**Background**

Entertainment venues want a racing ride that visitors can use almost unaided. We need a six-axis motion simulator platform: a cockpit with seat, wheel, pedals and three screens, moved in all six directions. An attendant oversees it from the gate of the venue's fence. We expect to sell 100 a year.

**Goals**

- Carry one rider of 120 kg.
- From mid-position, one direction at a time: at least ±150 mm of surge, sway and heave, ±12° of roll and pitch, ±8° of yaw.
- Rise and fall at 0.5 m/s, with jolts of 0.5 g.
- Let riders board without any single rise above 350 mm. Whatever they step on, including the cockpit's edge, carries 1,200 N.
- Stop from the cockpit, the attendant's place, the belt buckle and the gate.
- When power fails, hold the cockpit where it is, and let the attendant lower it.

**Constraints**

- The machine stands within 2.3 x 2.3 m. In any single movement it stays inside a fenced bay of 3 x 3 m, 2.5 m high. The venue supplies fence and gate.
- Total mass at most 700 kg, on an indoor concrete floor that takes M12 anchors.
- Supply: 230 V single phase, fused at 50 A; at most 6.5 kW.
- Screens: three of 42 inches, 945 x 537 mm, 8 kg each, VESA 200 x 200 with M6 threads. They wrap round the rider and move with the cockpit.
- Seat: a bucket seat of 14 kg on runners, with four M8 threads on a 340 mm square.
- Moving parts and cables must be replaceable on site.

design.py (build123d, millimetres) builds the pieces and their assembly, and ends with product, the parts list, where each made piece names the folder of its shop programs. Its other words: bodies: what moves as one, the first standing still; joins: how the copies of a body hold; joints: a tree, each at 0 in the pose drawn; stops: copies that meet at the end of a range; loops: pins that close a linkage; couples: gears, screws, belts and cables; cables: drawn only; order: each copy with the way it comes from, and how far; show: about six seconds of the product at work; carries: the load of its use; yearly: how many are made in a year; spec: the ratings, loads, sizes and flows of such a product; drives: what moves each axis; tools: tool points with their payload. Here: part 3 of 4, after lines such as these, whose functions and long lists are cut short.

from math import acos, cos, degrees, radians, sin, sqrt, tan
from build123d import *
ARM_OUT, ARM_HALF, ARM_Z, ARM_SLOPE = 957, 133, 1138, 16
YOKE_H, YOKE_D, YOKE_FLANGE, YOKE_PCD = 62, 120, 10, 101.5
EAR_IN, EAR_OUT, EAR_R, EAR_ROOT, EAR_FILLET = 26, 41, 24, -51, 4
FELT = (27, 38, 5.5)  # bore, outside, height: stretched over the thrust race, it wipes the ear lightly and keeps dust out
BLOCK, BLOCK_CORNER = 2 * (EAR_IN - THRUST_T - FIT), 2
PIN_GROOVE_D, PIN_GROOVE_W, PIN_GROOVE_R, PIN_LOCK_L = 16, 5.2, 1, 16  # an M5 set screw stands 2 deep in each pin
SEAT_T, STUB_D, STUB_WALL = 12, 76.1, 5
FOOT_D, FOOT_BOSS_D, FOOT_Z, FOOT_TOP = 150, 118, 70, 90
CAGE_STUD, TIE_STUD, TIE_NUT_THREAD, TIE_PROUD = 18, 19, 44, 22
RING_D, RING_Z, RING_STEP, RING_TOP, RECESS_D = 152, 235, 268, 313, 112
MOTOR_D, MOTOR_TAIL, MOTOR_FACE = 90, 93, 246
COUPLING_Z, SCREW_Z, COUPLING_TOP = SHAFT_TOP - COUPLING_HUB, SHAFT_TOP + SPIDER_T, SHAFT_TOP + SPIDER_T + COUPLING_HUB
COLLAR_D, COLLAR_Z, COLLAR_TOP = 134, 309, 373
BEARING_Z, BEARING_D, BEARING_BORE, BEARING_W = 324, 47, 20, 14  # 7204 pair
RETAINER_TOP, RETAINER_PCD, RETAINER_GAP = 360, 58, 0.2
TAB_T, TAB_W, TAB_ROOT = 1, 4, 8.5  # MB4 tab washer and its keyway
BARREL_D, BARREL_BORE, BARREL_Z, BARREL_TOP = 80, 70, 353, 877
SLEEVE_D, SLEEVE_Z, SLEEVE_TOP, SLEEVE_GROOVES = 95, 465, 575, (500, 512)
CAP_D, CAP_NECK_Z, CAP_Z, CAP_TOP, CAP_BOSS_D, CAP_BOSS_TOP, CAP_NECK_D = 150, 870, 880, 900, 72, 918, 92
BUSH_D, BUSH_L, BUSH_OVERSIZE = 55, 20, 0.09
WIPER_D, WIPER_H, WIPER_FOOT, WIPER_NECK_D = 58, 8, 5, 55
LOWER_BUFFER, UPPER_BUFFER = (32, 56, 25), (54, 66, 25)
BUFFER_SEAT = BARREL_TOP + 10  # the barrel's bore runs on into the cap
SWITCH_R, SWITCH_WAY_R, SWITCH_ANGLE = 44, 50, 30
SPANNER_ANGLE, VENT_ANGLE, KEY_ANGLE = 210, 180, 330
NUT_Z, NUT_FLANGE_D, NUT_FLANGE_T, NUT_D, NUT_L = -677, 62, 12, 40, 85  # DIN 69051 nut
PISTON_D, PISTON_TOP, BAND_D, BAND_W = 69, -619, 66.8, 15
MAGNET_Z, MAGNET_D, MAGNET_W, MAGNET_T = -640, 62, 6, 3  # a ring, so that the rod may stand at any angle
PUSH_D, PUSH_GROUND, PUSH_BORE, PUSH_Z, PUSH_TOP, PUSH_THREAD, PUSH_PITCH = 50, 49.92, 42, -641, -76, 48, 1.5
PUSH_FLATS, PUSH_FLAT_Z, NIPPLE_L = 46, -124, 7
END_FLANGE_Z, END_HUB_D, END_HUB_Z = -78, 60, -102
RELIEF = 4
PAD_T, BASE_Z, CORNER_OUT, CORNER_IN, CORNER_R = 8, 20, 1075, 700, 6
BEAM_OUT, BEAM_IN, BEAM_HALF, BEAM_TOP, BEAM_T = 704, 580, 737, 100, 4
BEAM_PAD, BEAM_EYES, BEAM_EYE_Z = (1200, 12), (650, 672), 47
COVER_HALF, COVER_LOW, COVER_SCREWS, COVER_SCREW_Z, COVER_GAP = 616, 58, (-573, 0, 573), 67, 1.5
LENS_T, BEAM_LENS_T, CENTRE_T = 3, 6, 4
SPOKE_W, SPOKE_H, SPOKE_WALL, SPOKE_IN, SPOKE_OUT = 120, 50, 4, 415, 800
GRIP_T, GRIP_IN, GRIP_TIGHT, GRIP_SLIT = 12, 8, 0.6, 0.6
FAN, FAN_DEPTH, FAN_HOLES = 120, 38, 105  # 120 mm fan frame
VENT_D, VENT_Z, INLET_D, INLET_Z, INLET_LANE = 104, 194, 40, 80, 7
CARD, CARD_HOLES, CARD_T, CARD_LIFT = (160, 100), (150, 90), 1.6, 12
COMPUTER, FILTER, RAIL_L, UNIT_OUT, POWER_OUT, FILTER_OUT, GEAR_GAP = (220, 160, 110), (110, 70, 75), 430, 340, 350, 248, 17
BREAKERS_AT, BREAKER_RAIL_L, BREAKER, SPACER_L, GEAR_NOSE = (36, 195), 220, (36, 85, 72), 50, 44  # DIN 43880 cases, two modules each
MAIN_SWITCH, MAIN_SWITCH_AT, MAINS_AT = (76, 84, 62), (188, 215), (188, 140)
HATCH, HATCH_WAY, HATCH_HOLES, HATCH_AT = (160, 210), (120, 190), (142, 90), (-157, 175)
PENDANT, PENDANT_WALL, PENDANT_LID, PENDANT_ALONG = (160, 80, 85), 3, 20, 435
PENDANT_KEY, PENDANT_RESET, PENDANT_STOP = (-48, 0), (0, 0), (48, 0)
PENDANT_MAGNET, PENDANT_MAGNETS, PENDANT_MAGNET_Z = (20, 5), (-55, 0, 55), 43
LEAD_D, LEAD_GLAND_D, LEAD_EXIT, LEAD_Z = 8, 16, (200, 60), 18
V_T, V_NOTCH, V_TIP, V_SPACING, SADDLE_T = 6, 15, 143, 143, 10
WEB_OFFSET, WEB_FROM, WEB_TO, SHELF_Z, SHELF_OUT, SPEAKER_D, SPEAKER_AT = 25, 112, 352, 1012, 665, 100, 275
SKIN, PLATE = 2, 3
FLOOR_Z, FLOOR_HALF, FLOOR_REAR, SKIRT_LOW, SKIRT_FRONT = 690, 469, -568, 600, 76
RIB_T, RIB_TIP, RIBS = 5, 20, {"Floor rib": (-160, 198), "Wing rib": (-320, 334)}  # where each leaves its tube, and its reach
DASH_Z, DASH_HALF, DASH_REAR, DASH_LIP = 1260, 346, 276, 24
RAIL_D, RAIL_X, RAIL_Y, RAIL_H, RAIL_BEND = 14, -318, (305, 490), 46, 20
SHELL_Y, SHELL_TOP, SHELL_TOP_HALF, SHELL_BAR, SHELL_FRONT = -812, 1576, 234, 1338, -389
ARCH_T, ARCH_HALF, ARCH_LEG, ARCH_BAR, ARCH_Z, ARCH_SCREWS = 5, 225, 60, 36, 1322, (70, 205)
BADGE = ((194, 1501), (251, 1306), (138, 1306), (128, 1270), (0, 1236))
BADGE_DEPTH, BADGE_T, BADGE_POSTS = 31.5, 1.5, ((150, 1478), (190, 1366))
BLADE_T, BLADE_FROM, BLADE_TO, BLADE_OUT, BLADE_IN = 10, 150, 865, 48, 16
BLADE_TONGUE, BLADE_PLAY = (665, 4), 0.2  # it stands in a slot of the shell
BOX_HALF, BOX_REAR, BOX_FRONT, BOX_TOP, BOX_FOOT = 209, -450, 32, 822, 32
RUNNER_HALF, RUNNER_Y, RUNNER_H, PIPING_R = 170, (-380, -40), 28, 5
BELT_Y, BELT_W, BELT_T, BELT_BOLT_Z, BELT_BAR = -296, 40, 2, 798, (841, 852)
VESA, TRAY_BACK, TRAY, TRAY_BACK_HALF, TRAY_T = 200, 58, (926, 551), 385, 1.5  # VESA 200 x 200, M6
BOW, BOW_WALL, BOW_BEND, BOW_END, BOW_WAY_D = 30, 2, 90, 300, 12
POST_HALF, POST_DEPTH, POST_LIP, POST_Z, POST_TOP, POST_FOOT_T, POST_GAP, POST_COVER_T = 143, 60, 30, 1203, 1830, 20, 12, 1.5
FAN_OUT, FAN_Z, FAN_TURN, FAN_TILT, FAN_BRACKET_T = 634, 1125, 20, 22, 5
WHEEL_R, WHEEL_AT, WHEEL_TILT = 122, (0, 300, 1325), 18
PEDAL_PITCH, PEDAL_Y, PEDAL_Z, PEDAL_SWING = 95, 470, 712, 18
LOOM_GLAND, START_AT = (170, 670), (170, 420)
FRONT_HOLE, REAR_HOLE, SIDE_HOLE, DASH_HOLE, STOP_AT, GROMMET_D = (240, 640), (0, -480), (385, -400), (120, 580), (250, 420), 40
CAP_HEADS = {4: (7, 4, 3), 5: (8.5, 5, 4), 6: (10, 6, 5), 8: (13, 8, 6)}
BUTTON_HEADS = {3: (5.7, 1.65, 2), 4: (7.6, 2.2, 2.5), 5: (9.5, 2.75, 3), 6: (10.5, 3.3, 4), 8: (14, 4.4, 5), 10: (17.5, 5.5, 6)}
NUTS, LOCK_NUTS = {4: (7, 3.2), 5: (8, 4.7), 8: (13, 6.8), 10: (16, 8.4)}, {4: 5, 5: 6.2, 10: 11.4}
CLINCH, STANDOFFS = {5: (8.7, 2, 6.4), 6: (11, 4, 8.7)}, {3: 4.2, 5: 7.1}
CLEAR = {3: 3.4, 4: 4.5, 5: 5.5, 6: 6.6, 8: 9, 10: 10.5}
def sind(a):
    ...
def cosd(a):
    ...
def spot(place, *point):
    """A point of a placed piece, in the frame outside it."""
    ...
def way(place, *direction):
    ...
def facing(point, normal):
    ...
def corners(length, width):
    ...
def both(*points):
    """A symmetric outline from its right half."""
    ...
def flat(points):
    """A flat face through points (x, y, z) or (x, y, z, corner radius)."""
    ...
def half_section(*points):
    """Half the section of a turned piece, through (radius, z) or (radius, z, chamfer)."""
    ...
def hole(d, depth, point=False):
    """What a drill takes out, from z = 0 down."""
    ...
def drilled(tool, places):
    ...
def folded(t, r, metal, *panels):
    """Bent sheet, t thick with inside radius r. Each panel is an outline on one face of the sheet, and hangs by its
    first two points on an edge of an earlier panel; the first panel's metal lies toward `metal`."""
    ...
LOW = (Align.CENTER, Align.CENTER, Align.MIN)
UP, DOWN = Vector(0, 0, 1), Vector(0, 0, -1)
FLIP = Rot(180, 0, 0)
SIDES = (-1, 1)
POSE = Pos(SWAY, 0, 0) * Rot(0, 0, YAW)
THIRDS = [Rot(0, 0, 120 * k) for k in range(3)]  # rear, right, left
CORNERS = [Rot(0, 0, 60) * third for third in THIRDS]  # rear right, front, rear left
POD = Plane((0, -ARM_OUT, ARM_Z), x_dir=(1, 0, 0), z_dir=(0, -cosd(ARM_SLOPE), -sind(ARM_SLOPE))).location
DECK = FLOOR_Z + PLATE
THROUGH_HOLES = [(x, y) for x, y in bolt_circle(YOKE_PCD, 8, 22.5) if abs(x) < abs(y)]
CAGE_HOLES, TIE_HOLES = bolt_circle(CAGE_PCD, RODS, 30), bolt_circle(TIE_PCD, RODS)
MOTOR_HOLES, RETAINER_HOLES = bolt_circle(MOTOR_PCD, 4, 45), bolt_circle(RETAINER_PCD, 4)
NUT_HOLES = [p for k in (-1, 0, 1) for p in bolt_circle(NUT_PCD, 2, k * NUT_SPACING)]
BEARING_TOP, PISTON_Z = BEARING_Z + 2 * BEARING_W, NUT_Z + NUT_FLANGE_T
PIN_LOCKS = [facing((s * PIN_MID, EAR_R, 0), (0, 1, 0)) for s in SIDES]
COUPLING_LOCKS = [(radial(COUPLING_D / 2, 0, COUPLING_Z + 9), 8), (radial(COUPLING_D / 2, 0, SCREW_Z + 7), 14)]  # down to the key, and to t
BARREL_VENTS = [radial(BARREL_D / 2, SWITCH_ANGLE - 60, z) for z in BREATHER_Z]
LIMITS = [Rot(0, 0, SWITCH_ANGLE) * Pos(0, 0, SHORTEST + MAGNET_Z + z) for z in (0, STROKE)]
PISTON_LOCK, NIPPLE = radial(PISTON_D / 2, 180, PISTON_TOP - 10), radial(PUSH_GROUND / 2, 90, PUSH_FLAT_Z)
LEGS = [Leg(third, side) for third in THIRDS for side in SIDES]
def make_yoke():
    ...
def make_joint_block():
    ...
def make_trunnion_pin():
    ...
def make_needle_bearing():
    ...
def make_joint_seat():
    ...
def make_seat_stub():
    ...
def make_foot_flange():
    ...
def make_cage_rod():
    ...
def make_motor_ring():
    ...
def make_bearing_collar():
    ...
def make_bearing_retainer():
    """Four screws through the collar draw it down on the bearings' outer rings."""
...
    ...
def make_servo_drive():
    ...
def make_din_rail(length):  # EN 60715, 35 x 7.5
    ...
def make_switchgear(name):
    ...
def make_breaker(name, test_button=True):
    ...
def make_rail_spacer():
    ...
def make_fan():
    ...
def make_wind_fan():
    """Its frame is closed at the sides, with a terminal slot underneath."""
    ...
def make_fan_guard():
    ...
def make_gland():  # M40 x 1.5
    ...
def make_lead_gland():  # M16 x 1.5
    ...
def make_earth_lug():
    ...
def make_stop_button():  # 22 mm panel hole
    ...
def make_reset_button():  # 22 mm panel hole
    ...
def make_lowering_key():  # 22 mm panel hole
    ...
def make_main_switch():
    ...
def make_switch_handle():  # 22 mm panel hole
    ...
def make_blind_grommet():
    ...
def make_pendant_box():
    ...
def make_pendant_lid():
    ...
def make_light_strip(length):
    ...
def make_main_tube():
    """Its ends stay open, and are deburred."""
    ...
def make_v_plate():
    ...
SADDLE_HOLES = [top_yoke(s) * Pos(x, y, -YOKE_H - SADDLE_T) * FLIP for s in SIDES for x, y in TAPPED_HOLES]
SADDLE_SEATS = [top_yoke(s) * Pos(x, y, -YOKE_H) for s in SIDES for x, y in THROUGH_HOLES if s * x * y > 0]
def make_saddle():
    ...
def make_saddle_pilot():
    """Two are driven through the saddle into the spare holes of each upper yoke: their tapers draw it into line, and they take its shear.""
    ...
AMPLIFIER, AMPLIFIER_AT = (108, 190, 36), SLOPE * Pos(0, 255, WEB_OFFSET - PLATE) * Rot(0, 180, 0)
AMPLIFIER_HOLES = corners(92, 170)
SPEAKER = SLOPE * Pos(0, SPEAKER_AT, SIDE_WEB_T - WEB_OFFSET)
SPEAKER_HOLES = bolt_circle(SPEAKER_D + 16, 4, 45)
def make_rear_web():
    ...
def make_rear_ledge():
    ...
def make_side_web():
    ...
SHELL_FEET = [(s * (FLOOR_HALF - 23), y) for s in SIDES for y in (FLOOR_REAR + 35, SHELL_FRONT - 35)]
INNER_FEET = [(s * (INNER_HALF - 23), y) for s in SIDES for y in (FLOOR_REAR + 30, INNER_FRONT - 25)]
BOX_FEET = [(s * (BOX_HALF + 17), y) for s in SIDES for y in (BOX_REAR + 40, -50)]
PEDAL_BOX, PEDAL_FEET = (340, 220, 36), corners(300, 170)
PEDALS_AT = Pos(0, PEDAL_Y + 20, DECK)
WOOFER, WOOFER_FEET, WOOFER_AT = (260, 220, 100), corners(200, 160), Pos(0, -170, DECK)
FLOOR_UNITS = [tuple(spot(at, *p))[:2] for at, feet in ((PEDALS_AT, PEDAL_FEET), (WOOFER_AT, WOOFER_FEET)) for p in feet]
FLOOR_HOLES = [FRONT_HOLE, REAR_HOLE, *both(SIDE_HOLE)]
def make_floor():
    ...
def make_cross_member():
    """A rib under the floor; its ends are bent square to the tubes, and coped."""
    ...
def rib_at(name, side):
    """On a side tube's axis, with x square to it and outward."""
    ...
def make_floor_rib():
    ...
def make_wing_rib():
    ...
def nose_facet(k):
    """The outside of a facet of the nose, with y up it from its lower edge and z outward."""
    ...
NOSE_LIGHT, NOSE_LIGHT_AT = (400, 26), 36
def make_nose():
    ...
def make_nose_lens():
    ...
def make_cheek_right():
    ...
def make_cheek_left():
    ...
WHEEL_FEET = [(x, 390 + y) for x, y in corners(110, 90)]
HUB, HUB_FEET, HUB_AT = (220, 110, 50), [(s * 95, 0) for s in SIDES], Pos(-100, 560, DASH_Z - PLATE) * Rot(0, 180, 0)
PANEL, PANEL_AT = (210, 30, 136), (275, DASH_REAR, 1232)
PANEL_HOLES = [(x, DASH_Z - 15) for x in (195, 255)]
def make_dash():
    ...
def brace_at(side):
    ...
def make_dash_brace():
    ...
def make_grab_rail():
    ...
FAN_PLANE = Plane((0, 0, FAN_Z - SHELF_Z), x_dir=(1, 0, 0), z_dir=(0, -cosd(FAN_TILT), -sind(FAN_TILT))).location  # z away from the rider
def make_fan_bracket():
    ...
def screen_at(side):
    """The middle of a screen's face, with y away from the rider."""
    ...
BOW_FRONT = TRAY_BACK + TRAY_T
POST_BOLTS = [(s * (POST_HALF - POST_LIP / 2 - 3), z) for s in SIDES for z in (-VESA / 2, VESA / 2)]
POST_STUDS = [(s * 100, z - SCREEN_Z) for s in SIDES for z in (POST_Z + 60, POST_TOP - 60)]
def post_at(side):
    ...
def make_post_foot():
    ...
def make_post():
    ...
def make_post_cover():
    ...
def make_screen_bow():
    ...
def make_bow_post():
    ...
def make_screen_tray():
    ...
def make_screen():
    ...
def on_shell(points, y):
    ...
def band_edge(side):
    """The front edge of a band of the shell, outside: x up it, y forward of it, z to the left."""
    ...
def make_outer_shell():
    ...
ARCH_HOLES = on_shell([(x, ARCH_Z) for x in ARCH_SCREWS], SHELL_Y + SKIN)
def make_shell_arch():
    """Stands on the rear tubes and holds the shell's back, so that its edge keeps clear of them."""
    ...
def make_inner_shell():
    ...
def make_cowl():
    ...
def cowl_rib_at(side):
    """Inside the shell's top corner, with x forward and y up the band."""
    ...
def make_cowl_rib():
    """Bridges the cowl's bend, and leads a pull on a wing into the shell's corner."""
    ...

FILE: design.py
def make_badge():
    y = SHELL_Y - BADGE_DEPTH
    outline = [Vector(x, y, z) for x, z in both(*BADGE)]
    rims = []
    for a, b in ((outline[-1], outline[0]), (outline[0], outline[1]), (outline[-2], outline[-1])):
        inset, back = (b - a).normalized() * 4.5, Vector(0, BADGE_DEPTH - 1, 0)
        rims.append([a + inset, b - inset, b - inset + back, a + inset + back])
    with BuildPart() as badge:
        add(folded(BADGE_T, BADGE_T, (0, 1, 0), outline, *rims))
    return badge.part


def make_light_blade():
    outline = [(BLADE_FROM, 0), (BLADE_FROM + 12, BLADE_OUT, 14), (BLADE_TO - 20, BLADE_OUT, 25), (BLADE_TO, 0)]
    with BuildPart() as blade:
        extrude(flat([(x, y, -BLADE_T / 2, *r) for x, y, *r in outline]), BLADE_T, UP)
        with Locations(((BLADE_FROM + BLADE_TO) / 2, 0, 0)):
            Box(*BLADE_TONGUE, BLADE_T, align=(Align.CENTER, Align.MAX, Align.CENTER))
    return blade.part


def make_skirt_lens():
    return make_lens(360, 56)


# ================================================================ seat and controls
def make_seat_box():
    x, foot = BOX_HALF, BOX_HALF + BOX_FOOT
    sides = [[(s * x, BOX_REAR, BOX_TOP), (s * x, BOX_FRONT - 7, BOX_TOP), (s * x, BOX_FRONT - 7, DECK + PLATE),
              (s * x, BOX_REAR, DECK + PLATE)] for s in SIDES]
    feet = [[(s * x, BOX_REAR, DECK + PLATE), (s * x, BOX_FRONT - 7, DECK + PLATE), (s * foot, BOX_FRONT - 7, DECK + PLATE, 6),
             (s * foot, BOX_REAR, DECK + PLATE, 6)] for s in SIDES]
    front = [(a, BOX_FRONT, z) for a, z in ((7 - x, BOX_TOP), (x - 7, BOX_TOP), (x - 7, DECK + 1), (7 - x, DECK + 1))]
    with BuildPart() as box:
        add(folded(PLATE, PLATE, DOWN, [(a, y, BOX_TOP) for a, y in both((x, BOX_REAR), (x, BOX_FRONT))], *sides, *feet, front))
        add(drilled(hole(CLEAR[8], PLATE), [(*p, DECK + PLATE) for p in BOX_FEET] + [(*p, BOX_TOP) for p in RUNNER_HOLES]), mode=Mode.SUBTRACT)
        add(drilled(hole(CLEAR[10], PLATE), BELT_HOLES), mode=Mode.SUBTRACT)
    return box.part


RUNNER_HOLES = [(s * RUNNER_HALF, y) for s in SIDES for y in RUNNER_Y]
BELT_HOLES = [facing((s * BOX_HALF, BELT_Y, BELT_BOLT_Z), (s, 0, 0)) for s in SIDES]
# up the backrest: height, half width, rear face, tips of the wings
BACKREST = ((868, 205, -470, -360), (960, 240, -492, -325), (1050, 260, -512, -287), (1130, 255, -528, -322), (1190, 238, -540, -400),
            (1256, 236, -553, -424),
            (1315, 250, -565, -394), (1373, 258, -577, -358), (1420, 240, -586, -400), (1465, 165, -595, -465), (1520, 138, -606, -485),
            (1590, 130, -620, -515),
            (1650, 112, -630, -540), (1680, 75, -628, -555))
# along the cushion: y, half width, top of the bolsters
CUSHION = ((-440, 190, 935), (-325, 232, 958), (-245, 246, 1005), (-165, 252, 1048), (-80, 254, 1065), (-10, 252, 1048),
           (32, 246, 1000), (55, 232, 945))


def bucket_section(plane, half, back, tips, padding):
    """An upholstered section, hollow toward the rider: from its back to the tips of its wings."""
    depth = tips - back
    pad = min(padding, 0.9 * depth)
    right = [(0, back), (0.55 * half, back + 0.02 * depth), (0.9 * half, back + 0.22 * depth), (half, back + 0.7 * depth), (0.94 * half, tips),
             (0.8 * half, back + pad + 0.6 * (depth - pad)), (0.55 * half, back + pad + 0.08 * (depth - pad)), (0, back + pad)]
    points = [plane.from_local_coords((x, y, 0)) for x, y in both(*right)]
    return Face(Wire([Edge.make_spline(points, periodic=True, parameters=list(range(len(points) + 1)))]))


def make_seat():
    under = BOX_TOP + RUNNER_H
    with BuildPart() as seat:
        loft([bucket_section(Plane.XY.offset(z), half, back, tips, 78) for z, half, back, tips in BACKREST])
        loft([bucket_section(Plane.XZ.offset(-y), half, under, top, 88) for y, half, top in CUSHION])
        for z, half, back, tips in BACKREST[9:11]:  # seams of the headrest
            with BuildSketch(Plane.XY.offset(z)):
                Circle(-2 * back)
                add(bucket_section(Plane.XY, half - 6, back + 5, tips - 7, 68), mode=Mode.SUBTRACT)
            extrude(amount=2, both=True, mode=Mode.SUBTRACT)
        for s in SIDES:  # ribs down the back
            loft([Plane((s * 0.74 * half, back + 0.09 * (tips - back), z)) * Face(Wire.make_ellipse(24, 14))
                  for z, half, back, tips in BACKREST[1:5]])
        for s in SIDES:  # piping along the bolsters
            loft([Plane((s * (half - 1), y, under + 0.7 * (top - under)), z_dir=(0, 1, 0)) * Face(Wire.make_circle(PIPING_R))
                  for y, half, top in CUSHION[1:-1]])
        with BuildSketch(Plane.XZ.offset(400)):  # harness slots
            with Locations(*[(s * 62, 1485) for s in SIDES]):
                SlotOverall(72, 52)
        extrude(amount=300, mode=Mode.SUBTRACT)
        with Locations(*[(s * RUNNER_HALF, (BOX_REAR + BOX_FRONT) / 2 + 12, BOX_TOP) for s in SIDES]):
            Box(30, BOX_FRONT - BOX_REAR - 30, RUNNER_H + 32, align=LOW)
        add(drilled(hole(8, 22), [Pos(*p, BOX_TOP) * FLIP for p in RUNNER_HOLES]), mode=Mode.SUBTRACT)
    return seat.part


def make_lap_belt():
    """Each end is looped round the bar of its anchor and sewn back on itself."""
    x, t, (low, high) = BOX_HALF, BELT_T, BELT_BAR
    outer = [(x + PLATE + t, low - t), (x + PLATE + t, high), (253, 898), (246, 986), (35, 986), (35, 1000), (0, 1000)]
    inner = [(0, 976), (35, 976), (35, 984), (244, 984), (249, 900), (x - t, high + t / 2), (x - t, low - t)]
    with BuildPart() as belt:
        with BuildSketch(Plane.XZ.offset(-BELT_Y)):
            Polygon(*outer, *inner, align=None)
            with Locations((x, low)):
                Rectangle(PLATE, high - low, align=Align.MIN, mode=Mode.SUBTRACT)
            mirror(about=Plane.YZ)
        extrude(amount=BELT_W / 2, both=True)
    return belt.part


def make_belt_anchor():
    low, high = (z - BELT_BOLT_Z for z in BELT_BAR)
    with BuildPart() as anchor:
        with BuildSketch(Plane.YZ) as outline:
            Polygon(*both((16, -16), (BELT_W / 2 + 10, low - 14), (BELT_W / 2 + 10, high)), align=None)
            fillet(outline.vertices(), 8)
            Circle(CLEAR[10] / 2, mode=Mode.SUBTRACT)
            with Locations((0, low - 3)):
                SlotCenterToCenter(BELT_W, 6, mode=Mode.SUBTRACT)
        extrude(amount=PLATE)
    return anchor.part


COLUMN = Plane(WHEEL_AT, x_dir=(1, 0, 0), z_dir=(0, -cosd(WHEEL_TILT), sind(WHEEL_TILT))).location


def make_wheel_base():
    chin, brow = (spot(COLUMN, 0, y, 0) for y in (-52, 42))
    with BuildPart() as base:
        with BuildSketch(Plane.YZ):
            Polygon((chin.Y, DASH_Z), (475, DASH_Z), (482, DASH_Z + 36), (372, 1358), (brow.Y, brow.Z), (chin.Y, chin.Z), align=None)
        extrude(amount=85, both=True)
        fillet([e for face in base.faces().filter_by(Axis.X) for e in face.edges() if e.center().Z > DASH_Z + 1], 6)
        with BuildSketch(Plane(COLUMN).offset(-22)):  # bezel
            RectangleRounded(178, 106, 10)
        extrude(amount=-10)
        split(bisect_by=Plane.XY.offset(DASH_Z))
        add(drilled(hole(36.1, 60), [COLUMN]) + drilled(hole(6, 14), [Pos(*p, DASH_Z) * FLIP for p in WHEEL_FEET]), mode=Mode.SUBTRACT)
    return base.part


def make_steering_wheel():
    with BuildPart() as wheel:
        revolve(half_section((0, -59), (18, -59), (18, 1), (34, 1), (34, 60), (44, 68), (44, 90, 6), (0, 90)), Axis.Z)
        with Locations((0, 0, 80)):
            Torus(WHEEL_R, 15)
        with BuildSketch(Plane.XY.offset(74)):
            Rectangle(2 * WHEEL_R, 36)
            Rectangle(30, WHEEL_R, align=(Align.CENTER, Align.MAX))
        extrude(amount=9)
    return wheel.part


PEDAL_PIVOTS = [Pos(k * PEDAL_PITCH, PEDAL_Y, PEDAL_Z) for k in (-1, 0, 1)]


def make_pedal_box():
    with BuildPart() as box:
        add(cased_unit(PEDAL_BOX, 6, PEDAL_FEET))
        for pivot in PEDAL_PIVOTS:  # each slot's ends stop its pedal
            at = PEDALS_AT.inverse() * pivot
            with BuildSketch(Plane.YZ.offset(at.position.X)):
                with Locations((at.position.Y, at.position.Z)):
                    Circle(10.05)
                    for swing in (0, PEDAL_SWING):
                        Rectangle(12, 60, rotation=-swing, align=(Align.CENTER, Align.MIN))
            extrude(amount=10.1, both=True, mode=Mode.SUBTRACT)
    return box.part


def make_pedal():
    with BuildPart() as pedal:
        with BuildSketch(Plane.YZ):
            Circle(10)
            Rectangle(12, 95, align=(Align.CENTER, Align.MIN))
        extrude(amount=10, both=True)
        with BuildSketch(Plane((0, -6, 92), x_dir=(1, 0, 0), z_dir=(0, -cosd(12), sind(12)))):
            RectangleRounded(56, 86, 8)
            with GridLocations(34, 22, 2, 3):
                Circle(4, mode=Mode.SUBTRACT)
        extrude(amount=3, both=True)
    return pedal.part


def make_touch_panel():
    x, y, z = PANEL_AT
    with BuildPart() as panel:
        with BuildSketch(Plane.XZ.offset(-y)):
            with Locations((x, z)):
                RectangleRounded(PANEL[0], PANEL[2], 6)
        extrude(amount=PANEL[1])
        with BuildSketch(Plane.XZ.offset(PANEL[1] - y)):
            with Locations((x - 15, z)):
                Rectangle(155, 100)
        extrude(amount=-1, mode=Mode.SUBTRACT)
        add(drilled(hole(4, 10), [facing((a, y, b), (0, 1, 0)) for a, b in PANEL_HOLES]), mode=Mode.SUBTRACT)
    return panel.part


def make_speaker():
    rim = SPEAKER_D / 2
    with BuildPart() as speaker:
        revolve(half_section((0, 20), (9, 20), (9, 10), (12, 10), (12, 24), (rim - 6, 4), (rim - 1, 0), (rim + 14, 0), (rim + 14, 3), (rim - 1, 3),
                             (30, 30), (30, 48, 2), (0, 48)), Axis.Z)
        add(drilled(hole(CLEAR[3], 3), [(*p, 3) for p in SPEAKER_HOLES]), mode=Mode.SUBTRACT)
    return speaker.part


def make_grommet():
    seat = GROMMET_D / 2
    with BuildPart() as grommet:
        revolve(half_section((seat - 3, 2), (seat + 1, 2), (seat + 1, 0), (seat, 0), (seat, -PLATE), (seat + 1, -PLATE), (seat + 1, -PLATE - 2),
                             (seat - 3, -PLATE - 2)), Axis.Z)
    return grommet.part

# ================================================================ standard fasteners
def make_screw(d, length, button=False):
    across, high, key = (BUTTON_HEADS if button else CAP_HEADS)[d]
    crown = [(across / 2, 0.15 * high), (0.45 * across, 0.4 * high), (0.2 * across + key / 4, high)] if button else [(across / 2, high, 0.1 * d)]
    with BuildPart() as screw:
        revolve(half_section((0, -length), (d / 2, -length, 0.5), (d / 2, 0), (across / 2, 0), *crown, (0, high)), Axis.Z)
        with BuildSketch(Plane.XY.offset(high)):
            RegularPolygon(key / 2, 6, major_radius=False)
        extrude(amount=-0.55 * high, mode=Mode.SUBTRACT)
    return screw.part


def make_set_screw(d, length):
    with BuildPart() as screw:
        revolve(half_section((0, -length), (d / 2, -length, 0.15 * d), (d / 2, 0), (0, 0)), Axis.Z)
        with BuildSketch():
            RegularPolygon(d / 4, 6, major_radius=False)
        extrude(amount=-0.4 * length, mode=Mode.SUBTRACT)
    return screw.part


def make_nut(d, flats=None, high=None):
    flats, high = NUTS.get(d, (flats, high))
    with BuildPart() as nut:
        with BuildSketch():
            RegularPolygon(flats / 2, 6, major_radius=False)
            Circle(d / 2, mode=Mode.SUBTRACT)
        extrude(amount=high)
    return nut.part


def make_lock_nut(d):
    flats, high = NUTS[d]
    with BuildPart() as nut:
        add(make_nut(d))
        revolve(half_section((d / 2, high), (0.47 * flats, high), (0.4 * flats, LOCK_NUTS[d]), (d / 2, LOCK_NUTS[d])), Axis.Z)
    return nut.part


def make_clinch_nut(d):
    body, high, shank = CLINCH[d]
    with BuildPart() as nut:
        revolve(half_section((d / 2, -0.9), (shank / 2, -0.9), (shank / 2, 0), (body / 2, 0), (body / 2, high), (d / 2, high)), Axis.Z)
    return nut.part


# ================================================================ where each copy stands
def on_legs(frame, *places):
    return [getattr(leg, frame) * (p if isinstance(p, Location) else Pos(*p)) for leg in LEGS for p in places or [Pos()]]


def aboard(*places):
    return [POSE * (p if isinstance(p, Location) else Pos(*p)) for p in places or [Pos()]]


def gear_places(name):
    places = []
    for rail, gear, gap in ((POWER_RAIL, POWER_GEAR, GEAR_GAP), (CONTROL_RAIL, CONTROL_GEAR, GEAR_GAP), (BREAKER_RAIL, WALL_GEAR, 0.2)):
        widths = [w + gap for _, w, *_ in gear]
        places += [rail * Pos(sum(widths[:k]) + widths[k] / 2 - sum(widths) / 2, 0, 0) for k, unit in enumerate(gear) if unit[0] == name]
    return places


def on_pendant(*places):
    return [PENDANT_AT * Pos(*p, PENDANT[2]) for p in places]


PINS = [yoke * Rot(0, 90 * s, 0) for leg in LEGS for yoke in leg.yokes for s in SIDES]
YOKES = [yoke * Rot(0, 0, 180 * (way(yoke, 0, 1, 0).dot(yoke.position) < 0)) for leg in LEGS for yoke in leg.yokes]  # set screws outward
STUDS = [(POSE * at if k == 3 else at, thickness) for k, (at, thickness) in enumerate(EARTHS)]
YOKE_SCREWS = [Pos(x, y, YOKE_FLANGE - YOKE_H) for x, y in THROUGH_HOLES]
BEARINGS = [(0, 0, BEARING_Z + k * BEARING_W) for k in range(2)]
FAN_BRACKETS = [third * Pos(-s * 4, -FAN_OUT, SHELF_Z) * Rot(0, 0, s * FAN_TURN) for third, s in zip(THIRDS[1:], (1, -1))]
WIND_FANS = [at * FAN_PLANE * Pos(0, 0, FAN_BRACKET_T) for at in FAN_BRACKETS]
CABINET_FAN = REAR_WALL * Pos(0, VENT_Z, -SKIN - 2) * FLIP
FAN_SCREWS = corners(FAN_HOLES, FAN_HOLES)
SCREENS, POSTS = [screen_at(k) for k in (-1, 0, 1)], [post_at(s) for s in SIDES]
VESA_HOLES = [at * facing((x, 0, z), (0, 1, 0)) for at in SCREENS for x, z in corners(VESA, VESA)]
POST_HOLES = [at * facing((x, 0, z), (0, 1, 0)) for at in POSTS for x, z in POST_BOLTS]
COVER_POSTS = [at * facing((x, POST_DEPTH, z), (0, 1, 0)) for at in POSTS for x, z in POST_STUDS]
GLANDS = [*[(at, SKIN) for at in (SERVICE_WALL * Pos(*MAINS_AT), *LOOM_EXITS)],
          *[(POSE * Pos(*p, FLOOR_Z) * FLIP, PLATE) for p in both(LOOM_GLAND)]]  # each with its wall
LEAD_GLANDS = [(LEFT_WALL * Pos(*LEAD_EXIT), SKIN), (PENDANT_AT * PENDANT_GLAND, PENDANT_WALL)]
BEAM_STRIP, BLADE_STRIP, LENS_STRIP = 1000, 600, 330
NOSE_LENS = nose_facet(2).location * Pos(0, NOSE_LIGHT_AT, -SKIN) * FLIP
SKIRT_LENSES = [Plane((s * (FLOOR_HALF - PLATE), -212, 655), x_dir=(0, 1, 0), z_dir=(-s, 0, 0)).location for s in SIDES]
AT = {
    "Corner plate": [corner * Pos(0, 0, PAD_T) for corner in CORNERS],
    "Floor pad": CORNERS,
    "Centre plate": [Pos()],
    "Beam": THIRDS,
    "Beam pad": [third * Pos(0, BEAM_MID + s * ((BEAM_OUT - BEAM_IN - BEAM_PAD[1]) / 2 - 2 * BEAM_T), 0) for third in THIRDS for s in SIDES],
    "Spoke": CORNERS,
    "Spoke grommet": [corner * Pos(0, y, BASE_Z + SPOKE_H / 2) * Rot(90, 0, 0) * Rot(0, turn, 0) for corner in CORNERS
                      for y, turn in ((GRIP_IN - SPOKE_OUT, 0), (-GRIP_IN - SPOKE_IN, 180))],
    "Seat stub": on_legs("base", (0, 0, -YOKE_H - SEAT_T)),
    "Joint seat": on_legs("base", (0, 0, -YOKE_H)),
    "Beam light": [third * Pos(0, BEAM_MID, BASE_Z + BEAM_T) for third in THIRDS],
    "Beam lens": [third * Pos(0, BEAM_MID + COVER_GAP / 2, BEAM_TOP) for third in THIRDS],
    "Beam cover": THIRDS,
    "Beam cover screw": [third * at * Pos(0, 0, SKIN) for third in THIRDS for at in COVER_HOLES],
    "Step": CORNERS[2:],
    "Cabinet rear": [Pos()],
    "Cabinet front": [Pos()],
    "Cabinet screw": [third * at * Pos(0, 0, BASE_Z + SKIN) for third in THIRDS for at in WALL_FEET],
    "Cabinet lid": [Pos()],
    "Lid nut": [at * Pos(0, 0, -SKIN) * FLIP for at in LID_HOLES],
    "Lid screw": [at * Pos(0, 0, SKIN) for at in LID_HOLES],
    "Earth stud": [at for at, _ in STUDS],
    "Earth lug": [at * Pos(0, 0, thickness) for at, thickness in STUDS],
    "Earth nut": [at * Pos(0, 0, thickness + LUG_T) for at, thickness in STUDS],
    "Servo drive": DRIVES,
    "Mains filter": [FILTER_AT],
    "Computer": [COMPUTER_AT],
    "DIN rail": [POWER_RAIL, CONTROL_RAIL],
    **{name: gear_places(name) for name in SWITCHGEAR},
    "Unit screw": [at * Pos(0, 0, SKIN) for at in UNIT_SCREWS[:-4]] + [at * Pos(0, 0, 1) for at in UNIT_SCREWS[-4:]],
    "Card standoff": [Pos(x, y, BASE_Z - CENTRE_T) for x, y in corners(*CARD_HOLES)],
    "Motion card": [Pos(0, 0, BASE_Z - CENTRE_T + CARD_LIFT)],
    "Card screw": [Pos(x, y, BASE_Z - CENTRE_T + CARD_LIFT + CARD_T) for x, y in corners(*CARD_HOLES)],
    "Cabinet fan": [CABINET_FAN],
    "Vent guard": [CABINET_FAN * Pos(0, 0, -2)],
    "Cabinet fan screw": [REAR_WALL * Pos(x, VENT_Z + y) for x, y in FAN_SCREWS],
    "Cabinet fan nut": [CABINET_FAN * Pos(x, y, FAN_DEPTH) for x, y in FAN_SCREWS],
    "Blind grommet": [REAR_WALL * Pos(0, INLET_Z)],
    "Gland": [at for at, _ in GLANDS],
    "Gland nut": [at * Pos(0, 0, -wall) * FLIP for at, wall in GLANDS],
    "Breaker rail": [BREAKER_RAIL],
    "Rail spacer": [at * Pos(0, 0, -SKIN) for at in SPACERS],
    "Spacer screw": SPACERS + [at * Pos(0, 0, -SKIN - SPACER_L - 1) * FLIP for at in SPACERS],
    **{name: [SWITCH_AT] for name in ("Main switch", "Switch handle")},
    "Battery hatch": [SERVICE_WALL * Pos(*HATCH_AT)],
    "Hatch nut": [at * Pos(0, 0, -SKIN) * FLIP for at in HATCH_SCREWS],
    "Hatch screw": [at * Pos(0, 0, SKIN) for at in HATCH_SCREWS],
    "Lead gland": [at for at, _ in LEAD_GLANDS],
    "Lead gland nut": [at * Pos(0, 0, -wall) * FLIP for at, wall in LEAD_GLANDS],
    "Pendant box": [PENDANT_AT],
    "Pendant magnet": [PENDANT_AT * facing((x, PENDANT[1] / 2, PENDANT_MAGNET_Z), (0, 1, 0)) for x in PENDANT_MAGNETS],
    "Pendant lid": on_pendant((0, 0)),
    "Reset button": on_pendant(PENDANT_RESET),
    "Lowering key": on_pendant(PENDANT_KEY),
    "Stop button": on_pendant(PENDANT_STOP) + aboard((*STOP_AT, DASH_Z)),
    "Button nut": ([at * Pos(0, 0, -PENDANT_WALL) * FLIP for at in on_pendant(PENDANT_STOP, PENDANT_RESET, PENDANT_KEY)]
                   + aboard(*[Pos(*p, DASH_Z - PLATE) * FLIP for p in (STOP_AT, START_AT)])),
    "Yoke": YOKES,
    "Joint block": [block for leg in LEGS for block in leg.blocks],
    "Trunnion pin": PINS,
    "Pin set screw": [yoke * at * Pos(0, 0, PIN_GROOVE_D / 2 + PIN_LOCK_L - EAR_R) for yoke in YOKES for at in PIN_LOCKS],
    "Needle bearing": PINS,
    "Joint seal": [at * Pos(0, 0, BLOCK / 2) for at in PINS],
    "Seat screw": on_legs("base", *YOKE_SCREWS),
    "Yoke screw": [yoke * at for leg in LEGS for yoke in leg.yokes[1:3] for at in YOKE_SCREWS],
    "Saddle screw": aboard(*[third * POD * at for third in THIRDS for at in SADDLE_HOLES]),
    **{name: on_legs("cylinder") for name in ("Foot flange", "Motor ring", "Bearing collar", "Bearing retainer", "Barrel", "Switch sleeve",
                                              "Front cap", "Motor")},
    **{name: on_legs("cylinder", Rot(0, 0, KEY_ANGLE)) for name in ("Motor shaft", "Coupling", "Ball screw")},
    "Coupling set screw": on_legs("cylinder", *[Rot(0, 0, KEY_ANGLE) * at * Pos(0, 0, 8 - depth) for at, depth in COUPLING_LOCKS]),
    "Cage rod": on_legs("cylinder", *CAGE_HOLES),
    "Cage screw": on_legs("cylinder", *[Pos(x, y, FOOT_Z + 7) * FLIP for x, y in CAGE_HOLES]),
    "Motor screw": on_legs("cylinder", *[Pos(x, y, MOTOR_FACE - 10) * FLIP for x, y in MOTOR_HOLES]),
    "Bearing outer ring": on_legs("cylinder", *BEARINGS),
    "Bearing inner ring": on_legs("cylinder", *BEARINGS),
    "Tab washer": on_legs("cylinder", Rot(0, 0, KEY_ANGLE) * Pos(0, 0, BEARING_Z)),
    "Locknut": on_legs("cylinder", Rot(0, 0, KEY_ANGLE) * Pos(0, 0, BEARING_Z - TAB_T)),
    "Retainer screw": on_legs("cylinder", *[Pos(x, y, COLLAR_Z) * FLIP for x, y in RETAINER_HOLES]),
    "Lower buffer": on_legs("cylinder", (0, 0, RETAINER_TOP)),
    "Upper buffer": on_legs("cylinder", (0, 0, BUFFER_SEAT - UPPER_BUFFER[2])),
    "Breather": on_legs("cylinder", *BARREL_VENTS),
    "Limit switch": on_legs("cylinder", *LIMITS),
    "Home switch": on_legs("cylinder", Rot(0, 0, SWITCH_ANGLE) * Pos(SWITCH_R, 0, SLEEVE_Z)),
    "Rod bush": on_legs("cylinder", (0, 0, BUFFER_SEAT + 1)),
    "Wiper": on_legs("cylinder", (0, 0, CAP_BOSS_TOP - WIPER_H)),
    "Tie rod": on_legs("cylinder", *TIE_HOLES),
    "Tie nut": on_legs("cylinder", *[Pos(x, y, CAP_TOP) * Rot(0, 0, 30) for x, y in TIE_HOLES]),
    "Loom tie": [leg.cylinder * Pos(*TIE_HOLES[0], z) for leg in LEGS[3:5] for z in LOOM_TIES],
    "Ball nut": on_legs("nut"),
    "Piston": on_legs("nut"),
    "Nut screw": on_legs("nut", *[Pos(x, y, NUT_Z) * FLIP for x, y in NUT_HOLES]),
    "Wear band": on_legs("nut", (0, 0, PISTON_Z + 4)),
    "Magnet": on_legs("nut", (0, 0, MAGNET_Z - MAGNET_W / 2)),
    "Piston set screw": on_legs("nut", PISTON_LOCK * Pos(0, 0, 8 - (PISTON_D - PUSH_THREAD) / 2)),
    "Push rod": on_legs("rod"),
    "Rod end": on_legs("rod"),
    "Jam nut": on_legs("rod", (0, 0, END_HUB_Z)),
    "Grease nipple": on_legs("rod", NIPPLE * Pos(0, 0, -0.3)),
    "Main tube": aboard(*THIRDS),
    "V plate": aboard(*[third * POD * Pos(0, 0, z) for third in THIRDS for z in (-1, -1 - V_SPACING)]),
    "Saddle": aboard(*[third * POD for third in THIRDS]),
    "Saddle pilot": aboard(*[third * POD * at for third in THIRDS for at in SADDLE_SEATS]),
    "Side web": aboard(*THIRDS[1:]),
    **{name: aboard() for name in ("Rear web", "Rear ledge", "Cross member", "Floor", "Nose", "Cheek right", "Cheek left", "Dash", "Shell arch",
                                   "Outer shell", "Inner shell", "Cowl", "Badge", "Seat box", "Seat", "Lap belt", "Wheel base", "Touch panel")},
    **{name: aboard(*[rib_at(name, s) for s in SIDES]) for name in RIBS},
    "Cowl rib": aboard(*[cowl_rib_at(s) for s in SIDES]),
    "Start button": aboard((*START_AT, DASH_Z)),
    "Dash brace": aboard(*[brace_at(s) for s in SIDES]),
    "Grab rail": aboard((RAIL_X, 0, DASH_Z)),
    "Fan bracket": aboard(*FAN_BRACKETS),
    "Post foot": aboard(*[third * Pos(s * ARM_HALF, 0, 0) for third in THIRDS[:0:-1] for s in SIDES]),
    "Post": aboard(*POSTS),
    "Post nut": aboard(*[at * Pos(0, 0, PLATE) for at in POST_HOLES]),
    "Post standoff": aboard(*[at * Pos(0, 0, -PLATE) for at in COVER_POSTS]),
    "Post cover": aboard(*POSTS),
    "Post cover screw": aboard(*[at * Pos(0, 0, POST_GAP + POST_COVER_T) for at in COVER_POSTS]),
    "Screen bow": aboard(*[(0, 0, s * VESA / 2) for s in SIDES]),
    "Bow post": aboard(*[screen_at(s) * Pos(s * (BOW_END + BOW / 2), BOW_FRONT + BOW / 2, 0) for s in SIDES]),
    "Bow screw": aboard(*[at * Pos(0, 0, -BOW_WALL) * FLIP for at in POST_HOLES]),
    "Screen tray": aboard(*SCREENS),
    "Screen": aboard(*SCREENS),
    "Screen pad": aboard(*[at * Pos(0, 0, TRAY_BACK - 1.6) for at in VESA_HOLES]),
    "Screen screw": aboard(*[at * Pos(0, 0, BOW_FRONT + BOW_WALL) for at in VESA_HOLES]),
    "Shell nut": aboard(*[(x, y, DECK + SKIN) for x, y in SHELL_FEET + INNER_FEET]),
    "Shell screw": aboard(*[Pos(x, y, FLOOR_Z) * FLIP for x, y in SHELL_FEET + INNER_FEET]),
    "Arch nut": aboard(*ARCH_HOLES),
    "Arch screw": aboard(*[at * Pos(0, 0, -SKIN - ARCH_T) * FLIP for at in ARCH_HOLES]),
    "Badge standoff": aboard(*on_shell(BADGE_POSTS, SHELL_Y)),
    "Badge screw": aboard(*[at * FLIP for at in on_shell(BADGE_POSTS, SHELL_Y + 2 * SKIN)]),
    "Light blade": aboard(*[band_edge(s) * Pos(0, 0, s * BLADE_IN) for s in SIDES]),
    "Blade light": aboard(*[band_edge(s) * Pos((BLADE_FROM + BLADE_TO) / 2, 0, s * (BLADE_IN + BLADE_T)) * Rot(-90, 0, 0) for s in SIDES]),
    "Nose lens": aboard(NOSE_LENS),
    "Skirt lens": aboard(*SKIRT_LENSES),
    "Lens light": aboard(*[at * Pos(0, 0, LENS_T) for at in (NOSE_LENS, *SKIRT_LENSES)]),
    "Runner screw": aboard(*[Pos(*p, BOX_TOP - PLATE) * FLIP for p in RUNNER_HOLES]),
    "Belt anchor": aboard(*[Pos(at.position) * Rot(0, 0, 90 - 90 * s) for at, s in zip(BELT_HOLES, SIDES)]),
    "Belt screw": aboard(*[at * Pos(0, 0, PLATE) for at in BELT_HOLES]),
    "Belt nut": aboard(*[at * Pos(0, 0, -PLATE) * FLIP for at in BELT_HOLES]),
    "Seat box screw": aboard(*[Pos(*p, FLOOR_Z) * FLIP for p in BOX_FEET]),
    "Seat box nut": aboard(*[Pos(*p, DECK + PLATE) * Rot(0, 0, 30) for p in BOX_FEET]),
    "Woofer": aboard(WOOFER_AT),
    "Pedal box": aboard(PEDALS_AT),
    "Pedal": aboard(*PEDAL_PIVOTS),
    "Hub": aboard(HUB_AT),
    "Hub screw": aboard(*[HUB_AT * Pos(*p, -PLATE) * FLIP for p in HUB_FEET]),
    "Floor screw": aboard(*[Pos(*p, FLOOR_Z) * FLIP for p in FLOOR_UNITS]),
    "Steering wheel": aboard(COLUMN),
    "Wheel base screw": aboard(*[Pos(*p, DASH_Z - PLATE) * FLIP for p in WHEEL_FEET]),
    "Panel screw": aboard(*[facing((x, DASH_REAR + PLATE, z), (0, 1, 0)) for x, z in PANEL_HOLES]),
    "Amplifier": aboard(AMPLIFIER_AT),
    "Amplifier screw": aboard(*[AMPLIFIER_AT * Pos(*p, -PLATE) * FLIP for p in AMPLIFIER_HOLES]),
    "Speaker": aboard(*[third * SPEAKER for third in THIRDS[1:]]),
    "Speaker screw": aboard(*[third * SPEAKER * Pos(*p, 3) for third in THIRDS[1:] for p in SPEAKER_HOLES]),
    "Wind fan": aboard(*WIND_FANS),
    "Fan guard": aboard(*[at * Pos(0, 0, z) for at in WIND_FANS for z in (-FAN_BRACKET_T - 2, FAN_DEPTH)]),
    "Fan screw": aboard(*[at * Pos(*p, FAN_DEPTH + 2) for at in WIND_FANS for p in FAN_SCREWS]),
    "Fan nut": aboard(*[at * Pos(*p, -FAN_BRACKET_T - 2) * FLIP for at in WIND_FANS for p in FAN_SCREWS]),
    "Grommet": aboard(*[(*p, DECK) for p in FLOOR_HOLES], (*DASH_HOLE, DASH_Z)),
}


def copies(piece, name):
    return [at * piece for at in AT[name]]


if __name__ == "__main__":
    assembly = Compound(children=[
        *copies(make_corner_plate(), "Corner plate"),  # Corner plate
        *copies(make_floor_pad(), "Floor pad"),  # Floor pad
        *copies(make_centre_plate(), "Centre plate"),  # Centre plate
        *copies(make_beam(), "Beam"),  # Beam
        *copies(make_beam_pad(), "Beam pad"),  # Beam pad
        *copies(make_spoke(), "Spoke"),  # Spoke
        *copies(make_spoke_grommet(), "Spoke grommet"),  # Spoke grommet
        *copies(make_seat_stub(), "Seat stub"),  # Seat stub
        *copies(make_joint_seat(), "Joint seat"),  # Joint seat
        *copies(make_beam_lens(), "Beam lens"),  # Beam lens
        *copies(make_beam_cover(), "Beam cover"),  # Beam cover
        *copies(make_step(), "Step"),  # Step
        *copies(make_cabinet_rear(), "Cabinet rear"),  # Cabinet rear
        *copies(make_cabinet_front(), "Cabinet front"),  # Cabinet front
        *copies(make_cabinet_lid(), "Cabinet lid"),  # Cabinet lid
        *copies(make_motion_card(), "Motion card"),  # Motion card
        *copies(make_battery_hatch(), "Battery hatch"),  # Battery hatch
        *copies(make_yoke(), "Yoke"),  # Yoke
        *copies(make_joint_block(), "Joint block"),  # Joint block
        *copies(make_trunnion_pin(), "Trunnion pin"),  # Trunnion pin
        *copies(make_foot_flange(), "Foot flange"),  # Foot flange
        *copies(make_cage_rod(), "Cage rod"),  # Cage rod
        *copies(make_motor_ring(), "Motor ring"),  # Motor ring
        *copies(make_bearing_collar(), "Bearing collar"),  # Bearing collar
        *copies(make_bearing_retainer(), "Bearing retainer"),  # Bearing retainer
        *copies(make_barrel(), "Barrel"),  # Barrel
        *copies(make_switch_sleeve(), "Switch sleeve"),  # Switch sleeve
        *copies(make_front_cap(), "Front cap"),  # Front cap
        *copies(make_tie_rod(), "Tie rod"),  # Tie rod
        *copies(make_lower_buffer(), "Lower buffer"),  # Lower buffer
        *copies(make_upper_buffer(), "Upper buffer"),  # Upper buffer
        *copies(make_piston(), "Piston"),  # Piston
        *copies(make_push_rod(), "Push rod"),  # Push rod
        *copies(make_rod_end(), "Rod end"),  # Rod end
        *copies(make_main_tube(), "Main tube"),  # Main tube
        *copies(make_v_plate(), "V plate"),  # V plate
        *copies(make_saddle(), "Saddle"),  # Saddle
        *copies(make_saddle_pilot(), "Saddle pilot"),  # Saddle pilot
        *copies(make_rear_web(), "Rear web"),  # Rear web
        *copies(make_rear_ledge(), "Rear ledge"),  # Rear ledge
        *copies(make_side_web(), "Side web"),  # Side web
        *copies(make_cross_member(), "Cross member"),  # Cross member
        *copies(make_floor_rib(), "Floor rib"),  # Floor rib
        *copies(make_wing_rib(), "Wing rib"),  # Wing rib
        *copies(make_floor(), "Floor"),  # Floor
        *copies(make_nose(), "Nose"),  # Nose
        *copies(make_cheek_right(), "Cheek right"),  # Cheek right
        *copies(make_cheek_left(), "Cheek left"),  # Cheek left
        *copies(make_dash(), "Dash"),  # Dash
        *copies(make_dash_brace(), "Dash brace"),  # Dash brace
        *copies(make_grab_rail(), "Grab rail"),  # Grab rail
        *copies(make_fan_bracket(), "Fan bracket"),  # Fan bracket
        *copies(make_post_foot(), "Post foot"),  # Post foot
        *copies(make_post(), "Post"),  # Post
        *copies(make_post_cover(), "Post cover"),  # Post cover
        *copies(make_screen_bow(), "Screen bow"),  # Screen bow
        *copies(make_bow_post(), "Bow post"),  # Bow post
        *copies(make_screen_tray(), "Screen tray"),  # Screen tray
        *copies(make_shell_arch(), "Shell arch"),  # Shell arch
        *copies(make_outer_shell(), "Outer shell"),  # Outer shell
        *copies(make_inner_shell(), "Inner shell"),  # Inner shell
        *copies(make_cowl(), "Cowl"),  # Cowl
        *copies(make_cowl_rib(), "Cowl rib"),  # Cowl rib
        *copies(make_badge(), "Badge"),  # Badge
        *copies(make_light_blade(), "Light blade"),  # Light blade
        *copies(make_nose_lens(), "Nose lens"),  # Nose lens
        *copies(make_skirt_lens(), "Skirt lens"),  # Skirt lens
        *copies(make_seat_box(), "Seat box"),  # Seat box
        *copies(make_needle_bearing(), "Needle bearing"),  # Needle bearing
        *copies(make_ring(*FELT), "Joint seal"),  # Joint seal
        *copies(make_motor(), "Motor"),  # Motor
        *copies(make_motor_shaft(), "Motor shaft"),  # Motor shaft
        *copies(make_coupling(), "Coupling"),  # Coupling
        *copies(make_ball_screw(), "Ball screw"),  # Ball screw
        *copies(make_ball_nut(), "Ball nut"),  # Ball nut
        *copies(make_bearing_ring(True), "Bearing outer ring"),  # Bearing outer ring
        *copies(make_bearing_ring(False), "Bearing inner ring"),  # Bearing inner ring
        *copies(make_locknut(), "Locknut"),  # Locknut
        *copies(make_tab_washer(), "Tab washer"),  # Tab washer
        *copies(make_pellet(4, 25), "Home switch"),  # Home switch
        *copies(make_limit_switch(), "Limit switch"),  # Limit switch
        *copies(make_band(MAGNET_D, MAGNET_D + 2 * MAGNET_T, MAGNET_W), "Magnet"),  # Magnet
        *copies(make_breather(), "Breather"),  # Breather
        *copies(make_set_screw(6, NIPPLE_L), "Grease nipple"),  # Grease nipple
        *copies(make_jam_nut(), "Jam nut"),  # Jam nut
        *copies(make_ring(PUSH_D, BUSH_D + BUSH_OVERSIZE, BUSH_L), "Rod bush"),  # Rod bush
        *copies(make_wiper(), "Wiper"),  # Wiper
        *copies(make_band(BAND_D, BARREL_BORE - 0.25, BAND_W), "Wear band"),  # Wear band
        *copies(make_light_strip(BEAM_STRIP), "Beam light"),  # Beam light
        *copies(make_light_strip(BLADE_STRIP), "Blade light"),  # Blade light
        *copies(make_light_strip(LENS_STRIP), "Lens light"),  # Lens light
        *copies(make_servo_drive(), "Servo drive"),  # Servo drive
        *copies(boxed_unit(FILTER, FILTER_FEET), "Mains filter"),  # Mains filter

        *copies(boxed_unit(COMPUTER, COMPUTER_FEET), "Computer"),  # Computer
        *copies(make_din_rail(RAIL_L), "DIN rail"),  # DIN rail
        *copies(make_din_rail(BREAKER_RAIL_L), "Breaker rail"),  # Breaker rail
        *copies(make_rail_spacer(), "Rail spacer"),  # Rail spacer
        *copies(make_breaker("Breaker", False), "Breaker"),  # Breaker
        *copies(make_breaker("Branch breaker"), "Branch breaker"),  # Branch breaker
        *copies(make_breaker("Drive breaker"), "Drive breaker"),  # Drive breaker
        *copies(make_switchgear("Contactor"), "Contactor"),  # Contactor
        *copies(make_switchgear("Safety relay"), "Safety relay"),  # Safety relay
        *copies(make_switchgear("Power supply"), "Power supply"),  # Power supply
        *copies(make_switchgear("Terminal block"), "Terminal block"),  # Terminal block
        *copies(make_switchgear("Distribution block"), "Distribution block"),  # Distribution block
        *copies(make_switchgear("Signal terminals"), "Signal terminals"),  # Signal terminals
        *copies(make_switchgear("Back-up supply"), "Back-up supply"),  # Back-up supply
        *copies(make_fan(), "Cabinet fan"),  # Cabinet fan
        *copies(make_fan_guard(), "Vent guard"),  # Vent guard
        *copies(make_gland(), "Gland"),  # Gland
        *copies(make_nut(INLET_D, 50, 6), "Gland nut"),  # Gland nut
        *copies(make_lead_gland(), "Lead gland"),  # Lead gland
        *copies(make_nut(LEAD_GLAND_D, 22, 5), "Lead gland nut"),  # Lead gland nut
        *copies(make_blind_grommet(), "Blind grommet"),  # Blind grommet
        *copies(make_pellet(STUD_D, STUD_L), "Earth stud"),  # Earth stud
        *copies(make_earth_lug(), "Earth lug"),  # Earth lug
        *copies(make_lock_nut(STUD_D), "Earth nut"),  # Earth nut
        *copies(make_stop_button(), "Stop button"),  # Stop button
        *copies(make_reset_button(), "Reset button"),  # Reset button
        *copies(make_reset_button(), "Start button"),  # Start button
        *copies(make_lowering_key(), "Lowering key"),  # Lowering key
        *copies(make_main_switch(), "Main switch"),  # Main switch
        *copies(make_switch_handle(), "Switch handle"),  # Switch handle
        *copies(make_pendant_box(), "Pendant box"),  # Pendant box
        *copies(make_pendant_lid(), "Pendant lid"),  # Pendant lid
        *copies(make_pellet(*PENDANT_MAGNET), "Pendant magnet"),  # Pendant magnet
        *copies(make_nut(22, 28, 6), "Button nut"),  # Button nut
        *copies(make_screen(), "Screen"),  # Screen
        *copies(make_seat(), "Seat"),  # Seat
        *copies(make_lap_belt(), "Lap belt"),  # Lap belt
        *copies(make_belt_anchor(), "Belt anchor"),  # Belt anchor
        *copies(make_wheel_base(), "Wheel base"),  # Wheel base
        *copies(make_steering_wheel(), "Steering wheel"),  # Steering wheel
        *copies(make_pedal_box(), "Pedal box"),  # Pedal box
        *copies(make_pedal(), "Pedal"),  # Pedal
        *copies(make_touch_panel(), "Touch panel"),  # Touch panel
        *copies(cased_unit(HUB, 4, HUB_FEET), "Hub"),  # Hub
        *copies(cased_unit(WOOFER, 6, WOOFER_FEET), "Woofer"),  # Woofer
        *copies(cased_unit(AMPLIFIER, 4, AMPLIFIER_HOLES), "Amplifier"),  # Amplifier
        *copies(make_speaker(), "Speaker"),  # Speaker
        *copies(make_wind_fan(), "Wind fan"),  # Wind fan
        *copies(make_fan_guard(), "Fan guard"),  # Fan guard
        *copies(make_loom_tie(), "Loom tie"),  # Loom tie
        *copies(make_grommet(), "Grommet"),  # Grommet
        *copies(make_screw(8, 20), "Seat screw"),  # Seat screw
        *copies(make_screw(8, 25), "Yoke screw"),  # Yoke screw
        *copies(make_screw(8, 20), "Saddle screw"),  # Saddle screw
        *copies(make_screw(6, 25), "Cage screw"),  # Cage screw
        *copies(make_screw(5, 20), "Motor screw"),  # Motor screw
        *copies(make_screw(5, 50), "Retainer screw"),  # Retainer screw
        *copies(make_screw(6, 25, True), "Nut screw"),  # Nut screw
        *copies(make_nut(10), "Tie nut"),  # Tie nut
        *copies(make_set_screw(5, PIN_LOCK_L), "Pin set screw"),  # Pin set screw
        *copies(make_set_screw(6, 8), "Coupling set screw"),  # Coupling set screw
        *copies(make_set_screw(6, 8), "Piston set screw"),  # Piston set screw
        *copies(make_screw(4, 6, True), "Beam cover screw"),  # Beam cover screw
        *copies(make_screw(4, 6, True), "Cabinet screw"),  # Cabinet screw
        *copies(make_clinch_nut(5), "Lid nut"),  # Lid nut
        *copies(make_screw(5, 8, True), "Lid screw"),  # Lid screw
        *copies(make_screw(4, 6, True), "Unit screw"),  # Unit screw
        *copies(make_ring(3, STANDOFFS[3], CARD_LIFT), "Card standoff"),  # Card standoff
        *copies(make_screw(3, 6, True), "Card screw"),  # Card screw
        *copies(make_screw(4, 50), "Cabinet fan screw"),  # Cabinet fan screw
        *copies(make_lock_nut(4), "Cabinet fan nut"),  # Cabinet fan nut
        *copies(make_screw(4, 10, True), "Spacer screw"),  # Spacer screw
        *copies(make_clinch_nut(5), "Hatch nut"),  # Hatch nut
        *copies(make_screw(5, 8, True), "Hatch screw"),  # Hatch screw
        *copies(make_clinch_nut(6), "Post nut"),  # Post nut
        *copies(make_ring(5, STANDOFFS[5], POST_GAP + PLATE), "Post standoff"),  # Post standoff
        *copies(make_screw(5, 10, True), "Post cover screw"),  # Post cover screw
        *copies(make_screw(6, 10, True), "Bow screw"),  # Bow screw
        *copies(make_ring(6.4, 12, 1.6), "Screen pad"),  # Screen pad
        *copies(make_screw(6, 12, True), "Screen screw"),  # Screen screw
        *copies(make_clinch_nut(6), "Shell nut"),  # Shell nut
        *copies(make_screw(6, 10, True), "Shell screw"),  # Shell screw
        *copies(make_clinch_nut(6), "Arch nut"),  # Arch nut
        *copies(make_screw(6, 12, True), "Arch screw"),  # Arch screw
        *copies(make_ring(5, 10, BADGE_DEPTH - BADGE_T), "Badge standoff"),  # Badge standoff
        *copies(make_screw(5, 12, True), "Badge screw"),  # Badge screw
        *copies(make_screw(8, 20), "Runner screw"),  # Runner screw
        *copies(make_screw(10, 20, True), "Belt screw"),  # Belt screw
        *copies(make_lock_nut(10), "Belt nut"),  # Belt nut
        *copies(make_screw(8, 16), "Seat box screw"),  # Seat box screw
        *copies(make_nut(8), "Seat box nut"),  # Seat box nut
        *copies(make_screw(4, 10, True), "Hub screw"),  # Hub screw
        *copies(make_screw(6, 12, True), "Floor screw"),  # Floor screw
        *copies(make_screw(6, 12, True), "Wheel base screw"),  # Wheel base screw
        *copies(make_screw(4, 10, True), "Panel screw"),  # Panel screw
        *copies(make_screw(4, 10, True), "Amplifier screw"),  # Amplifier screw
        *copies(make_screw(3, 6, True), "Speaker screw"),  # Speaker screw
        *copies(make_screw(4, 55), "Fan screw"),  # Fan screw
        *copies(make_lock_nut(4), "Fan nut"),  # Fan nut
    ])


# ================================================================ the product
def every(*names):
    return [f"{name}-{k + 1}" for name in names for k in range(len(AT[name]))]


def share(name, k, among=len(LEGS)):
    """The copies of a piece that belong to the k-th of so many legs, corners or screens."""
    each = len(AT[name]) // among
    return every(name)[k * each:(k + 1) * each]


def place_of(copy):
    name, _, number = copy.rpartition("-")
    return AT[name][int(number) - 1]


def made(name, material, finish, *threads):
    return {name: {"folder": name.lower().replace(" ", "_"), "material": material, "finish": finish,
                   **({"threads": list(threads)} if threads else {})}}


def bought(name, what, finish=None, grams=None, *threads, **more):
    return {name: {"bought": what, **{k: v for k, v in (("finish", finish), ("grams", grams), ("threads", list(threads))) if v}, **more}}


def thread(male, d, pitch, at, depth):
    """From a place down its z."""
    return {"male": male, "d": d, "pitch": pitch, "from": at.position, "to": spot(at, 0, 0, -depth)}


def underneath(d, pitch, feet):
    return [thread(False, d, pitch, Pos(*p) * FLIP, 2.5 * d) for p in feet]


STEEL, SHEET, ALUMINIUM = "mild steel S235", "steel DC01", "aluminium 6061-T6"
WHITE, BLACK, BLUE, CYAN, DARK = "#f0f0f2 paint", "#262626 paint", "#1eaadc paint", "#30f0e8 plastic", "#242424 plastic"
MOTOR_NAME = "AC servo motor 230 V 1 kW, 80 flange, 3.18 N m at 3000 rpm, with 24 V 3.8 N m brake and batteryless multi-turn absolute encoder"
SCREW_NAME = "ball screw 25 x 10 C7 with DIN 69051 flanged nut and machined end with keyway"
BEARING_NAME = "sealed angular contact ball bearing 7204 B 2RS, 20 x 47 x 14, ground for pairing"
SWITCH_NAME = "main switch 230 V 63 A, two poles and an auxiliary contact, with padlockable handle, for a 22 mm hole"
PENDANT_NAME = "polycarbonate enclosure 160 x 80 x 85 for three buttons, IP65, with screwed lid"
BELT_NAME = "lap belt with two-channel buckle switch and sewn-on steel anchors"
WHEEL_NAME = "force-feedback steering wheel 24 V 60 W, with its own damping"
PEDALS_NAME = "pedal set, three pedals with return springs and USB sensors"
PIECES = [
    *[made(name, STEEL, WHITE) for name in ("Corner plate", "Centre plate", "Beam", "Spoke", "Seat stub", "Joint seat", "Main tube",
                                            "V plate", "Saddle", "Rear web", "Side web", "Cross member", "Floor", "Dash", "Dash brace",
                                            "Grab rail", "Fan bracket", "Post foot", "Post", "Screen bow", "Bow post", "Rear ledge", "Floor rib",
                                            "Wing rib", "Shell arch", "Cowl", "Cowl rib")],
    *[made(name, SHEET, WHITE) for name in ("Beam cover", "Cabinet rear", "Cabinet front", "Cabinet lid", "Nose", "Cheek right", "Cheek left",
                                            "Post cover", "Screen tray", "Outer shell", "Battery hatch")],
    made("Step", "structural steel S355", WHITE), made("Inner shell", SHEET, BLUE), made("Badge", SHEET, BLACK), made("Seat box", STEEL, BLACK),
    *[made(name, "acrylic", CYAN) for name in ("Beam lens", "Light blade", "Nose lens")], made("Skirt lens", "acrylic", "#1eaadc plastic"),
    *[made(name, "rubber NBR", "black rubber") for name in ("Floor pad", "Beam pad", "Spoke grommet", "Lower buffer")],
    made("Upper buffer", "TPU", "#c8a040 plastic"),
    made("Motion card", "FR4", "green plastic"),
    made("Yoke", "steel C45", "blackened steel"), made("Joint block", "steel C45", "blackened steel"),
    made("Trunnion pin", "case-hardening steel 16MnCr5", "blackened steel"),
    *[made(name, ALUMINIUM, BLACK) for name in ("Foot flange", "Bearing collar", "Barrel", "Switch sleeve", "Front cap")],
    made("Motor ring", ALUMINIUM, BLACK, *[thread(False, 10, 1.5, Pos(x, y, RING_TOP), TIE_STUD + 3) for x, y in TIE_HOLES],
         *[thread(False, 8, 1.25, Pos(x, y, RING_Z) * FLIP, CAGE_STUD + 3) for x, y in CAGE_HOLES]),
    made("Bearing retainer", "steel C45", "blackened steel"), made("Saddle pilot", "steel C45", "blackened steel"),
    made("Cage rod", "steel C45", "zinc steel", thread(True, 8, 1.25, Pos(0, 0, RING_Z + CAGE_STUD), CAGE_STUD - 3)),
    made("Tie rod", "steel C45", "zinc steel", thread(True, 10, 1.5, Pos(0, 0, TIE_LOW) * FLIP, TIE_STUD - 3),
         thread(True, 10, 1.5, Pos(0, 0, TIE_TOP), TIE_NUT_THREAD - 3)),
    made("Piston", ALUMINIUM, "aluminium", thread(False, PUSH_THREAD, PUSH_PITCH, Pos(0, 0, PISTON_TOP), PISTON_TOP - PUSH_Z - RELIEF)),
    made("Push rod", "structural steel S355", "chrome",
         thread(True, PUSH_THREAD, PUSH_PITCH, Pos(0, 0, PUSH_Z) * FLIP, PUSH_SHOULDERS[0] - PUSH_Z - RELIEF),
         thread(True, PUSH_THREAD, PUSH_PITCH, Pos(0, 0, PUSH_TOP), PUSH_TOP - PUSH_SHOULDERS[1] - RELIEF)),
    made("Rod end", ALUMINIUM, BLACK, thread(False, PUSH_THREAD, PUSH_PITCH, Pos(0, 0, END_HUB_Z) * FLIP, PUSH_TOP - END_HUB_Z - RELIEF)),
    bought("Needle bearing", "combined needle roller and thrust bearing RAX 715, 15 x 21, greased, with its thrust plate", "steel", 20,
           material="steel"),
    bought("Joint seal", "oiled felt ring 27 x 38 x 5.5", "dark grey plastic", 1, material="felt"),
    bought("Motor", MOTOR_NAME, BLACK, 3050), bought("Motor shaft", MOTOR_NAME, "steel", 1050),
    bought("Coupling", "jaw coupling 40 x 54 for set screws, bores 19 keyed and 14 with flat", "aluminium", 150,
           *[thread(False, 6, 1, at, depth) for at, depth in COUPLING_LOCKS], material="aluminium"),
    bought("Ball screw", SCREW_NAME, "steel", 1950, thread(True, BEARING_BORE, 1, Pos(0, 0, BEARING_Z + 1), BEARING_Z - COUPLING_TOP),
           material="steel"),
    bought("Ball nut", SCREW_NAME, "steel", 600, material="steel"),
    bought("Bearing outer ring", BEARING_NAME, "steel", 75, material="steel"),
